**Kick-off: oval photo locket**

Our retail customers want a plain oval locket for the gift trade: two photographs inside, worn on a neck chain, polished and yellow-gold in look all over. It is a middle-priced stock line, so cost matters, but it must not feel flimsy. Plan for 10,000 a year.

What it has to do:

- Show at least 25 x 18 mm of each photograph. The wearer changes them at home, pressing them in with the locket lying open on a table.
- Measure no more than 45 x 30 x 6 mm shut, including whatever it hangs by, and weigh no more than 7 g.
- Hang flat on the chest. Chains are sold apart; a chain end 3 mm across must pass.
- Stand a 25 N pull on the chain without lasting stretch.
- Stand a thumb pressing 15 N on the middle of the shut locket without a dent.
- Open with a thumbnail at 3 to 10 N, including when it is greasy from skin, and close with a click.
- Stay open at whatever angle the wearer leaves it.
- Show a seam of at most 0.1 mm when shut, apart from the place for the nail.
- Meet the jewellery limit for nickel release, 0.5 µg/cm² per week, wherever it touches skin.

It meets sweat and skin oil daily. It comes off for bathing, so it need not keep water out.

We are a jewellery factory with casting, machining, presswork, wire and tube work, laser welding, soldering, stone setting, polishing and plating. Our usual suppliers cover alloys, findings, springs, plastics, glass, textiles and packaging.

---

**What the brief really loads**

Three loads matter. The chain pulls 25 N, and I size for 30 N. A thumb presses 15 N on the shut lid, and I size for 20 N. The catch must let go between 3 and 10 N, which on a body this small means controlling hundredths of a millimetre. The 7 g limit rules the walls.

**Side opening, chain load kept out of the lid**

The body is an oval of 32 x 25 mm. A straight hinge 13.6 mm long has to sit on a curved edge. On the long side the outline falls away 1.2 mm at the hinge ends. On the short end it would fall away 2.6 mm, and the hanger needs that place. So the hinge goes on one long side, the catch opposite, and the ring at the top.

The ring is soldered to the back half only. Chain load runs through bail, ring and back shell, and never through hinge or catch.

**Thin drawn halves**

Cast halves are the obvious alternative. A casting needs about 0.8 mm of wall to fill over this area. At that thickness the two shells weigh about 9 g, and still about 7.3 g when shrunk round the smallest picture allowed. They lose on mass.

I draw both shells from 0.35 mm brass C260 strip. Low-carat gold would solder as well, but it puts over 2 g of fine gold into a middle-priced piece. Brass with 2 µm of gold gives the look.

Drawing asks for one thickness, a wall that opens toward the mouth (5°) and an inside shoulder radius above the sheet thickness (0.45 mm). The dome leaves the shoulder at 10°. Taken as a shallow shell of about 90 mm mean radius, it gives some 0.05 mm under 20 N at the middle. A flat, clamped lid of the same sheet would give about three times that. Each half is 2.67 mm high.

**One rim does three jobs**

A 0.35 mm edge is a poor closing face and cannot hold a picture. A separate sprung frame for each photograph would need its own seat and still leave the edge weak. Instead, a flat rim of 0.5 mm brass lies on a ledge coined into each shell. It stiffens the mouth, its inner edge is the lip that holds the picture, and the two rim faces are the shut stop.

The shell lips stand back 0.04 mm each, so the seam is 0.08 mm and the rims always meet first. The window is 28 x 20.35 mm, straight along the hinge, where a web of 1.7 mm carries the knuckles. One die makes both rims.

**Holding a photograph behind a sprung cover**

From the seam inward come a clear polyester cover (0.2 mm), the photograph and a felt backing (1 mm). The cover is 0.75 mm larger than the window all round, and more along the hinge. It bows, tucks behind the rim and springs flat. The dome squeezes the edge of the felt, by about a fifth at the catch side, and that presses the picture forward. A notch in the cover lets a pin slide it back out. Film and felt are cut on steel-rule dies.

**A hinge that stays put and opens flat**

Three knuckles of 1.4 mm brass tube lie in a cradle across the seam, with the axis in the seam plane. The outer two belong to the back, the 4.7 mm centre one to the front. Their outer ends slope toward the outline.

The lid weighs about 2.9 g, so it pulls 0.0284 N x 12.3 mm = 0.35 N mm at the hinge. The 0.7 mm pin is kinked 0.04 mm, twice its play in the 0.72 mm bores. I estimate its friction at 1 N mm, still to be tested. The pin is brass like the tubes: a steel pin would stretch the knuckles before its ends spread.

I could stop the lid at about 150°, but then every push on the lid's photograph loads the stop. At 180° both domes rest on the table, which takes the push. Two flats in the plane of the hinge axis meet there.

**The catch needs length, not a stiffer wire**

A straight 0.5 mm spring pin standing in the back rim has only 1.25 mm of free length up to a crest on the front's shoulder. Bending it just 0.05 mm gives 3 x 190,000 x 0.5 x 0.05 / (2 x 1.25²) = 4,600 MPa, so it would stay bent.

I hook the same wire under the edge of the back. A 2.3 mm stem and a bend of 1 mm mean radius give a rate of EI / 31 mm³ = 583 / 31, about 19 N/mm. The wire is 301 stainless spring steel with a 0.9 mm knob.

The front's edge has a groove 1.2 mm wide, ending in a crest with a 45° ramp above it. Closing bends the knob out 0.16 mm. It then snaps back 0.12 mm, and the last 0.04 mm presses on the ramp and draws the rims together. At the crest the force is 0.16 x 19 = 3.0 N. The bend sees 3.0 x 3.4 / 0.0123 = 830 MPa, or about 1,020 MPa on its inside with curvature counted. Friction on closing may raise that to 1,280 MPa, by an estimate still to be tested; I allow 1,350.

The foot rises through a hole in the back shell into a notch in the rim. Both bear the snap, and soft solder keeps the foot from turning. Hard solder would take the temper out of the wire. A nail notch beside the knob, 0.35 mm deep in each half, gives the thumbnail its hold.

**Ring and bail**

The ring is one turn of 0.8 mm brass wire, 3.6 mm outside, ground flat where it meets the body. The flat is about 1.7 mm², so 30 N puts 18 MPa on the solder. The bail is a lozenge of 0.7 mm brass strip folded to a teardrop. Its opening faces across the body, so the locket hangs flat.

The round top of the bail opens to 3.3 mm, since 3.0 mm would leave a round 3 mm chain end no clearance after plating. At 30 N the top takes about 24 N mm. In 0.6 mm strip, 3.3 mm wide, that would be 24 / 0.198 = 120 MPa; in 0.7 mm strip it is 24 / 0.27 = 89 MPa.

**What is bought**

Strip, tube, wire, film and felt come as stock. There are no bought findings.

**Order of assembly**

1. Hard-solder a rim into each shell.
2. Solder the outer knuckles and ring to the back, and close and solder the bail through the ring.
3. Solder the centre knuckle to the front. Grind the groove and ramp now, because only 0.09 mm of shell is left outside the rim there.
4. Ream the three knuckles in line and widen the outer ends.
5. Soft-solder the catch. Fit the pin, rivet it and dress it flush.
6. Bend the stem until the catch clicks.
7. Polish, then plate over a gold strike. A nickel strike would reach the skin as the gold wears.
8. Fit felt and covers last, since they stand neither heat nor baths.

**Check against the brief**

- Picture 25 x 18 mm: met for an oval picture, 28 x 20.35 mm.
- Size: met, 41 x 26.6 x 5.3 mm over bail, hinge and catch.
- Mass: met, about 6 g. Shells and rims are 610 mm³ of brass, 5.2 g; the other metal adds 0.5 g, film and felt about 0.5 g.
- Hangs flat: met; the chain runs across the body, and the hook stops 0.4 mm short of the back's crown.
- Chain end 3 mm: met, flat or round. The opening is 6.5 mm long and 3.3 mm across, and plating takes less than 0.01 mm of that.
- Pull of 25 N: to be tested. I estimate 95 to 115 MPa in the ring at 30 N, about the yield of brass softened by the torch. The margin is thin, and the bail, softened in the same way, is tested with it: I estimate 110 MPa at its narrow tip, and some 145 MPa on the inside of that bend, where the skin may yield first. At 25 N that skin still sees about 120 MPa, so before release the tip must be made thicker or wider, and the ring to suit.
- Thumb, 15 N: to be tested; the calculated deflection is small, but the stress in the torch-softened dome, which decides on a dent, is not worked out yet.
- Opening at 3 to 10 N: 3.5 to 5.8 N by estimate when dry, to be tested together with the click. Missed when greasy: about 2.5 N. Before release the ramp must lie flatter than 45°, and the underside of the knob with it, or the crest rides on that instead. The angle is still to be worked out and tried greasy and dry, since the dry force and the stress in the wire rise with it and must stay under 10 N and 1,350 MPa. The model still has the 45° ramp and the unchanged knob.
- Stays at any angle: to be tested.
- Photographs changed on a table: met, it opens to 180° and rests on both domes.
- Seam: 0.08 mm as drawn, but not yet shown for made pieces. Both ledges, both rims and any warp from the torch share the last 0.02 mm; their tolerances must be added up, and the lips set back less if the sum is larger.
- Nickel release, and wear of the gold under daily sweat: to be tested on plated samples.
- Middle price: not costed; the bench time for soldering, grinding and catch setting at 10,000 a year has to be worked out first.

Weak spots still open: forced past flat in the air, the open stop yields from an estimated 3 to 5 N at the lid's edge. That is flimsy, and the flats need thicker metal behind them. The hook stands 1.1 mm outside the outline and can snag; I have yet to ask the customers whether they will take that or want it guarded. Its foot relies on a full bed of solder, so samples get a 5 N sideways push. An overlap above 0.125 mm bends the wire for good, and bending by hand cannot hold so fine a limit; so each catch is snapped several times after setting, and set again if it no longer clicks or opens outside 3 to 10 N.

design.py (build123d, millimetres) builds the pieces and their assembly, and ends with product, the parts list, where each made piece names the folder of its shop programs. Its other words: bodies: what moves as one, the first standing still; joins: how the copies of a body hold; joints: a tree, each at 0 in the pose drawn; holds_by: the pair that keeps a setting, or hand, or load; flexible: thin and springy; stops: copies that meet at the end of a range; followers: pushed along until they touch; order: each copy with the way it comes from, and how far; show: about six seconds of the product at work; stands: false if it is held, hung or bolted down; set: formed after fitting; slack: loose by nature, but captive; in_place: wound, tied or threaded where it sits; limbs: a latch, tab or flap that bends as part of its piece; yearly: how many are made in a year; spec: the ratings, loads, sizes and flows of such a product.

FILE: design.py
"""Oval locket: two pressed shells with soldered rims, a tube hinge, a wire snap catch, a ring and a bail."""

from math import asin, cos, degrees, radians, sin, tan

from build123d import *


METAL = "brass C260"
SPRING_WIRE = "stainless spring steel 301"
GOLD = "#ddd08c polished gold"

# Shells
LENGTH, WIDTH = 32, 25
A, B = LENGTH / 2, WIDTH / 2
SHELL_T = 0.35
WALL_LEAN = 5
SHOULDER_R, SHOULDER_Z = 0.8, 0.85
CROWN = 10  # slope of the dome at the shoulder; the back is domed like the front
SEAM_GAP = 0.08
NAIL_X, NAIL_W, NAIL_DEPTH = 4, 3.5, 0.35  # nail notch beside the catch, in each half
SHOULDER_Y = B - SHOULDER_R / cos(radians(WALL_LEAN)) - SHOULDER_Z * tan(radians(WALL_LEAN))
DOME_R = SHOULDER_Y / sin(radians(CROWN)) + SHOULDER_R
HALF = SHOULDER_Z + SHOULDER_R + SHOULDER_Y * tan(radians(CROWN / 2))  # seam to crown

# Rims and inserts; an inset counts from the outline of the body
SOLDER_GAP = 0.05
RIM_T, RIM_INSET, WINDOW_INSET = 0.5, 0.3, 2
HINGE_WEB = 1.7  # the least width of a rim along the hinge, where it bears the knuckles
SEAT_INSET = RIM_INSET - SOLDER_GAP / 2  # the rim lies on a ledge in the wall, which sets its height
COVER_T, COVER_INSET = 0.2, 1.25
PICK_R = 1.5  # a pin in this notch slides the cover toward the hinge and lifts it; the notch also clears the foot of the catch
BACKING_T = 1  # the dome squeezes the edge of the felt by about a fifth, which presses the portrait to the cover

# Hinge
TUBE_D, TUBE_SUNK = 1.4, 0.2  # the axis lies so far inside the outline
CENTRE_L, OUTER_L, KNUCKLE_SLOPE = 4.7, 4.4, 60
HINGE_GAP = 0.05  # solder on one half, running clearance on the other; set with shims while soldering
BORE, PIN_D = 0.72, 0.7
PIN_KINK = 0.04  # twice the play: the pin springs against the centre knuckle, whose friction holds the open lid
SHANK_L, RIVET_D = 9.5, 0.95  # past its shank the pin is spread into the widened ends of the bore, and dressed flush
OPENING = 180  # it lies open on both domes, so that pressing a portrait in does not load the stop
HINGE_Y = TUBE_SUNK - B
CRADLE_R = TUBE_D / 2 + HINGE_GAP
OUTER_X = CENTRE_L / 2 + HINGE_GAP
OUTER_MID_L = OUTER_L - TUBE_D / 2 * tan(radians(KNUCKLE_SLOPE))  # along the axis
PIN_L = 2 * (OUTER_X + OUTER_MID_L)

# Catch: a hook of wire on the back. Its knob springs outward in a groove in the edge of the front, and snaps over the crest onto a ramp
CATCH_D, STEM_LEAN = 0.5, 18
KNOB_D, KNOB_EDGE, KNOB_CONE, KNOB_CAP = 0.9, 0.08, 30, 40  # the cone and the cap leave the brim at these angles to the stem
STEM_L, HOOK_R, FOOT_RISE, FOOT_L = 2.3, 1, 70, 1.2  # the foot passes through the shell and stands between the cheeks of a notch in the rim
FOOT_HOLE_D, NOTCH_W = 0.65, CATCH_D + 2 * SOLDER_GAP
GROOVE_W, CREST_ANGLE, RAMP = 1.2, 30, 45  # the crest lies so far up the shoulder, and the ramp leans so far off the groove
CATCH_OVERLAP, CATCH_PRELOAD = 0.12, 0.04  # set at the bench; the preload on the ramp draws the rims together
CATCH_SWING = 2.9  # degrees by which the crest pushes the hook aside
HOOK_ANGLE = STEM_LEAN + 90 + FOOT_RISE
BRIM_R = KNOB_D / 2 - KNOB_EDGE
CREST_Y, CREST_Z = SHOULDER_Y + SHOULDER_R * cos(radians(CREST_ANGLE)), SHOULDER_Z + SHOULDER_R * sin(radians(CREST_ANGLE))
BRIM_Y = CREST_Y + KNOB_EDGE - CATCH_OVERLAP - CATCH_PRELOAD
BRIM_Z = CREST_Z + KNOB_EDGE * tan(radians(RAMP / 2)) + CATCH_OVERLAP / tan(radians(RAMP))
KNOB = Pos(0, BRIM_Y, BRIM_Z) * Rot(STEM_LEAN, 0, 0) * Pos(0, BRIM_R, 0)
FOOT = KNOB * Pos(0, -HOOK_R, -STEM_L) * Rot(-HOOK_ANGLE, 0, 0) * Pos(0, HOOK_R, 0)
FOOT_HOLE = Plane(Rot(0, 180, 0) * FOOT * Pos(0, (CATCH_D - FOOT_HOLE_D) / 2, CATCH_D))  # in the back shell; it takes the end of the bend, and its inner side bears on the foot
NOTCH_Y = FOOT.position.Y + (FOOT.position.Z + RIM_T) / tan(radians(FOOT_RISE)) + CATCH_D / 2 / sin(radians(FOOT_RISE))  # its end bears on the side of the foot

# Ring and bail
RING_D, RING_WIRE = 3.6, 0.8
RING_FLAT, RING_DROP = 0.45, 0.45  # the flat is soldered to the back, below the seam
RING_R = (RING_D - RING_WIRE) / 2
RING_X = RING_FLAT - RING_D / 2 - A
BAIL_L, BAIL_T = 7.9, 0.7
BAIL_TOP_W, BAIL_TIP_W, BAIL_TAPER_L = 3.3, 1.35, 6.2
BAIL_TOP_R, BAIL_TIP_R = 1.65, 0.6  # the round top passes a round chain end of 3 mm, with clearance after plating
BAIL_SPAN = BAIL_L - BAIL_TOP_R - BAIL_TIP_R - 2 * BAIL_T
BAIL_LEAN = degrees(asin((BAIL_TOP_R - BAIL_TIP_R) / BAIL_SPAN))
BAIL_OUT, BAIL_SEAT, BAIL_SWING, BAIL_LIFT, BAIL_ROLL = 0.95, 16, 8, 6, 10  # how it lies in the ring


def dish(inset=0, skirt=0):
    """The solid within the face of a shell, or inset from it; skirt carries the wall on past the seam."""
    with BuildPart() as body:
        with BuildSketch(Plane.YZ):
            with BuildLine():
                shoulder = CenterArc((SHOULDER_Y, SHOULDER_Z), SHOULDER_R - inset, WALL_LEAN, 90 - CROWN - WALL_LEAN)
                dome = CenterArc((0, HALF - DOME_R), DOME_R - inset, 90 - CROWN, CROWN)
                mouth = B - inset / cos(radians(WALL_LEAN)) + skirt * tan(radians(WALL_LEAN))
                Polyline(dome @ 1, (0, -skirt), (mouth, -skirt), shoulder @ 0)
            make_face()
        revolve(axis=Axis.Z)
        scale(by=((A - inset) / (B - inset), 1, 1), about=(0, 0, 0))
    return body.part


def oval(inset):
    with BuildSketch() as outline:
        Ellipse(A - inset, B - inset)
    return outline.sketch


def half_shell(nail_x):
    """A dish with the seat of the rim, the cradle and flat of the hinge, and a nail notch."""
    with BuildPart() as shell:
        add(dish(skirt=-SEAM_GAP / 2))
        add(dish(SHELL_T), mode=Mode.SUBTRACT)
        extrude(oval(SEAT_INSET), RIM_T, mode=Mode.SUBTRACT)
        with BuildSketch(Plane.YZ), Locations((HINGE_Y, 0)):
            Circle(CRADLE_R)
            Rectangle(TUBE_D, 2 * HALF, align=(Align.MAX, Align.CENTER))  # the flats of both halves are the open stop
        extrude(amount=A, both=True, mode=Mode.SUBTRACT)
        with BuildSketch(Plane.XZ), Locations((nail_x, NAIL_DEPTH - CRADLE_R)):
            SlotCenterToCenter(NAIL_W, 2 * CRADLE_R)
        extrude(amount=-WIDTH, mode=Mode.SUBTRACT)
    return shell.part


def make_front_shell():
    """With the groove and the ramp for the knob."""
    with BuildPart() as shell:
        add(half_shell(NAIL_X))
        with BuildSketch(Plane.YZ), Locations((CREST_Y, CREST_Z)):
            for lean in (0, RAMP):
                Rectangle(SHOULDER_R, 2 * HALF, rotation=lean, align=(Align.MIN, Align.CENTER))
        extrude(amount=GROOVE_W / 2, both=True, mode=Mode.SUBTRACT)
    return shell.part


def make_back_shell():
    """With the hole for the foot of the catch."""
    with BuildPart() as shell:
        add(half_shell(-NAIL_X))
        with Locations(FOOT_HOLE):
            Hole(FOOT_HOLE_D / 2, FOOT_L + CATCH_D)
    return shell.part


def rim_outline():
    """The oval of a rim, cut straight along the hinge."""
    with BuildSketch() as outline:
        add(oval(RIM_INSET))
        split(bisect_by=Plane.XZ.offset(-HINGE_Y - CRADLE_R), keep=Keep.BOTTOM)
    return outline.sketch


def window():
    """The opening of a rim, straight along the hinge."""
    with BuildSketch() as outline:
        add(oval(WINDOW_INSET))
        split(bisect_by=Plane.XZ.offset(-HINGE_Y - CRADLE_R - HINGE_WEB), keep=Keep.BOTTOM)
    return outline.sketch


def notched_window():
    """With the notch for the foot of the catch; both rims come from one die."""
    with BuildSketch() as outline:
        add(window())
        with Locations((0, NOTCH_Y - WINDOW_INSET / 2)):
            SlotOverall(WINDOW_INSET, NOTCH_W, rotation=90)
    return outline.sketch


def make_rim():
    with BuildPart() as rim:
        with BuildSketch():
            add(rim_outline())
            add(notched_window(), mode=Mode.SUBTRACT)
        extrude(amount=RIM_T)
    return rim.part


def slope(x):
    """The plane to which an end of the hinge is dressed; it crosses the axis at x and faces outward."""
    outward = (cos(radians(KNUCKLE_SLOPE)) * x / abs(x), -sin(radians(KNUCKLE_SLOPE)), 0)
    return Plane((x, 0, 0), x_dir=(0, 0, 1), z_dir=outward)


def make_centre_knuckle():
    with BuildPart() as knuckle:
        with BuildSketch(Plane.YZ):
            Circle(TUBE_D / 2)
            Circle(BORE / 2, mode=Mode.SUBTRACT)
        extrude(amount=CENTRE_L / 2, both=True)
    return knuckle.part


def make_outer_knuckle():
    with BuildPart() as knuckle:
        with BuildSketch(Plane.YZ):
            Circle(TUBE_D / 2)
            Circle(BORE / 2, mode=Mode.SUBTRACT)
        extrude(amount=OUTER_L + TUBE_D)
        with BuildSketch(Plane.YZ.offset(SHANK_L / 2 - OUTER_X)):
            Circle(RIVET_D / 2)
        extrude(amount=OUTER_L, mode=Mode.SUBTRACT)
        split(bisect_by=slope(OUTER_MID_L), keep=Keep.BOTTOM)
    return knuckle.part


def make_hinge_pin():
    with BuildPart() as pin:
        for x, y in ((-SHANK_L / 2, 0), (-OUTER_X, 0), (0, -PIN_KINK), (OUTER_X, 0), (SHANK_L / 2, 0)):
            with BuildSketch(Plane.YZ.offset(x)), Locations((y, 0)):
                Circle(PIN_D / 2)
        loft(ruled=True)
        with BuildSketch(*pin.faces().filter_by(Axis.X)):
            Circle(RIVET_D / 2)
        extrude(amount=OUTER_L)
        for side in (1, -1):
            split(bisect_by=slope(side * PIN_L / 2), keep=Keep.BOTTOM)
    return pin.part


def knob_section():
    """Half the section of the knob: cone, brim and cap; the origin is level with the brim."""
    with BuildSketch() as half:
        with BuildLine():
            brim = CenterArc((BRIM_R, 0), KNOB_EDGE, -KNOB_CONE, KNOB_CONE + KNOB_CAP)
            cone = PolarLine(brim @ 0, ((brim @ 0).X - CATCH_D / 2) / sin(radians(KNOB_CONE)), -90 - KNOB_CONE)
            cap = JernArc(brim @ 1, brim % 1, BRIM_R / cos(radians(KNOB_CAP)) + KNOB_EDGE, 90 - KNOB_CAP)
            Polyline(cap @ 1, (0, (cone @ 1).Y), cone @ 1)
        make_face()
    return half.sketch


def make_catch():
    with BuildPart() as catch:
        with BuildLine(Plane.YZ):
            Line((0, 0), (0, -STEM_L))
            hook = CenterArc((-HOOK_R, -STEM_L), HOOK_R, 0, -HOOK_ANGLE)
            PolarLine(hook @ 1, FOOT_L, -90 - HOOK_ANGLE)
        with BuildSketch():
            Circle(CATCH_D / 2)
        sweep()
        with BuildSketch(Plane.XZ):
            add(knob_section())
        revolve(axis=Axis.Z)
    return catch.part


def make_ring():
    with BuildPart() as ring:
        Torus(RING_R, RING_WIRE / 2)
        split(bisect_by=Plane.YZ.offset(RING_D / 2 - RING_FLAT), keep=Keep.BOTTOM)
    return ring.part


def teardrop(grow):
    """The opening of the bail, grown outward; the narrow end is about the origin."""
    with BuildSketch() as drop:
        with BuildLine():
            tip = CenterArc((0, 0), BAIL_TIP_R + grow, BAIL_LEAN - 90, 180 - 2 * BAIL_LEAN)
            top = CenterArc((-BAIL_SPAN, 0), BAIL_TOP_R + grow, 90 - BAIL_LEAN, 180 + 2 * BAIL_LEAN)
            Line(tip @ 1, top @ 0)
            Line(top @ 1, tip @ 0)
        make_face()
    return drop.sketch


def make_bail():
    with BuildPart() as bail:
        with BuildSketch(Plane.XZ):
            add(teardrop(BAIL_T))
            add(teardrop(0), mode=Mode.SUBTRACT)
            Rectangle(BAIL_L, SOLDER_GAP, align=(Align.MIN, Align.CENTER), mode=Mode.SUBTRACT)  # where the tips meet
        extrude(amount=BAIL_TOP_W / 2, both=True)
        with BuildSketch(Pos(BAIL_TIP_R + BAIL_T, 0)):
            Polygon((0, BAIL_TIP_W / 2), (0, BAIL_TOP_W / 2), (-BAIL_TAPER_L, BAIL_TOP_W / 2), align=None)
            mirror(about=Plane.XZ)
        extrude(amount=BAIL_L, both=True, mode=Mode.SUBTRACT)
    return bail.part


def cover_outline():
    with BuildSketch() as outline:
        add(oval(COVER_INSET))
        with Locations((0, B - COVER_INSET)):
            Circle(PICK_R, mode=Mode.SUBTRACT)
        fillet(outline.vertices().group_by(Axis.Y)[-1], PICK_R / 2)
    return outline.sketch


def make_cover():
    with BuildPart() as cover:
        extrude(cover_outline(), COVER_T)
    return cover.part


def make_backing():
    with BuildPart() as backing:
        extrude(window(), BACKING_T)
    return backing.part


FRONT = Pos(0, 0, HALF)
BACK = FRONT * Rot(0, 180, 0)
HINGE = Pos(0, HINGE_Y, HALF)
CATCH = FRONT * KNOB
RING = Pos(RING_X, 0, HALF - RING_DROP)
BAIL = RING * Rot(0, 0, -BAIL_SEAT) * Pos(-BAIL_OUT, 0, 0) * Rot(0, 0, BAIL_SEAT - BAIL_SWING) * Rot(0, BAIL_LIFT, 0) * Rot(BAIL_ROLL, 0, 0)

if __name__ == "__main__":
    rim, outer_knuckle, cover, backing = make_rim(), make_outer_knuckle(), make_cover(), make_backing()
    assembly = Compound(children=[
        BACK * make_back_shell(),  # Back shell-1
        FRONT * make_front_shell(),  # Front shell-1
        *[half * rim for half in (BACK, FRONT)],  # Rim
        *[HINGE * Rot(0, turn, 0) * Pos(OUTER_X, 0, 0) * outer_knuckle for turn in (0, 180)],  # Outer knuckle
        HINGE * make_centre_knuckle(),  # Centre knuckle-1
        HINGE * make_hinge_pin(),  # Hinge pin-1
        CATCH * make_catch(),  # Catch-1
        RING * make_ring(),  # Ring-1
        BAIL * make_bail(),  # Bail-1
        *[half * Pos(0, 0, RIM_T) * cover for half in (BACK, FRONT)],  # Cover
        *[half * Pos(0, 0, RIM_T + COVER_T) * backing for half in (BACK, FRONT)],  # Backing
    ])

product = {
    "name": "Oval locket",
    "yearly": 10000,
    "pieces": {
        "Back shell": {"folder": "back_shell", "material": METAL, "finish": GOLD},
        "Front shell": {"folder": "front_shell", "material": METAL, "finish": GOLD},
        "Rim": {"folder": "rim", "material": METAL, "finish": GOLD},
        "Outer knuckle": {"folder": "outer_knuckle", "material": METAL, "finish": GOLD},
        "Centre knuckle": {"folder": "centre_knuckle", "material": METAL, "finish": GOLD},
        "Hinge pin": {"folder": "hinge_pin", "material": METAL, "finish": GOLD, "set": True},
        "Catch": {"folder": "catch", "material": SPRING_WIRE, "finish": GOLD},
        "Ring": {"folder": "ring", "material": METAL, "finish": GOLD},
        "Bail": {"folder": "bail", "material": METAL, "finish": GOLD},
        "Cover": {"folder": "cover", "material": "PET", "finish": "clear", "flexible": True},
        "Backing": {"folder": "backing", "material": "felt", "finish": "#eee6d2 felt"},
    },
    "bodies": {
        "back": ["Back shell-1"],
        "lid": ["Front shell-1", "Rim-2", "Centre knuckle-1", "Cover-2", "Backing-2"],
        "bail": ["Bail-1"],
    },
    "joins": [
        # Hard solder, by torch. It also joins the two tips of the bail, and the two ends of the ring, to each other
        ["Rim-1", "Back shell-1", "solder"],
        ["Rim-2", "Front shell-1", "solder"],
        *[[f"Outer knuckle-{n}", seat, "solder"] for n in (1, 2) for seat in ("Back shell-1", "Rim-1")],
        *[["Centre knuckle-1", seat, "solder"] for seat in ("Front shell-1", "Rim-2")],
        ["Ring-1", "Back shell-1", "solder"],
        # Tin-silver solder, after all hard soldering, so that the wire keeps its temper. Hole and notch bear the snap;
        # the solder, fed through the notch, beds the whole foot from shell to rim and keeps it from turning
        *[["Catch-1", seat, "solder"] for seat in ("Back shell-1", "Rim-1")],
        *[["Hinge pin-1", f"Outer knuckle-{n}", "stake"] for n in (1, 2)],
    ],
    "joints": [
        {"name": "open", "type": "hinge", "on": "back", "moves": "lid", "at": HINGE.position, "axis": [1, 0, 0], "range": [0, OPENING], "holds_by": ["Front shell-1", "hook"]},
        # The bail also slides round the ring and rocks on it
        {"name": "swing", "type": "hinge", "on": "back", "moves": "bail", "at": BAIL.position, "axis": Plane(BAIL).y_dir, "slack": True},
    ],
    "stops": [
        {"joint": "open", "at": 0, "between": ["Rim-2", "Rim-1"]},
        {"joint": "open", "at": OPENING, "between": ["Front shell-1", "Back shell-1"]},
    ],
    "limbs": [{"name": "hook", "of": "Catch-1", "box": [[-KNOB_D, -HOOK_R, -2 * STEM_L], [KNOB_D, KNOB_D, KNOB_D]],
               "at": (CATCH * Pos(0, -HOOK_R, -STEM_L - HOOK_R)).position, "axis": [-1, 0, 0], "range": [0, CATCH_SWING]}],
    "followers": [{"joint": "hook", "between": ["hook", "Front shell-1"], "toward": -1}],
    "order": [
        # Backings and covers really go in last, bowed through the window, once the halves are pinned and plated
        {"group": "front", "steps": [
            {"put": ["Front shell-1"]},
            {"put": ["Rim-2"], "from": [0, 0, -1], "travel": 5},
            {"put": ["Centre knuckle-1"], "from": [0, 0, -1], "travel": 5},
            {"put": ["Backing-2"], "from": [0, 0, -1], "travel": 5},
            {"put": ["Cover-2"], "from": [0, 0, -1], "travel": 5},
        ]},
        {"put": ["Back shell-1"]},
        {"put": ["Rim-1"], "from": [0, 0, 1], "travel": 5},
        {"put": ["Outer knuckle-1", "Outer knuckle-2"], "from": [0, 0, 1], "travel": 5},
        {"put": ["Ring-1"], "from": [-1, 0, 0], "travel": 5},
        {"put": ["Bail-1"], "in_place": "opened"},  # a link of strip, not of wire: spread, closed through the ring and soldered
        {"put": ["Catch-1"], "from": Plane(FOOT).z_dir, "travel": 5},
        {"put": ["Backing-1"], "from": [0, 0, 1], "travel": 5},
        {"put": ["Cover-1"], "from": [0, 0, 1], "travel": 5},
        {"put": ["@front"], "from": [0, 0, 1], "travel": 8},
        {"put": ["Hinge pin-1"], "from": [1, 0, 0], "travel": 16},
    ],
    "spec": {"size": [41, 26.6, 5.3], "grams": 6, "loads": [
        {"on": "Bail-1", "newtons": 30, "way": [-1, 0, 0]},  # a pull on the chain
        {"on": "Front shell-1", "newtons": 20, "way": [0, 0, -1], "at": [0, 0, 2 * HALF]},  # a thumb on the shut lid, which lies on its rim
    ]},
    "stands": False,  # it hangs on a neck chain and is opened in the hand
    "show": [
        {"move": {"open": 1.5}, "seconds": 0.6},
        {"move": {"open": OPENING}, "seconds": 1.8},
        {"move": {"swing": 25}, "seconds": 0.7},
        {"move": {"swing": 0}, "seconds": 0.7},
        {"move": {"open": 3}, "seconds": 1.8},
        {"move": {"open": 0}, "seconds": 0.4},
    ],
}
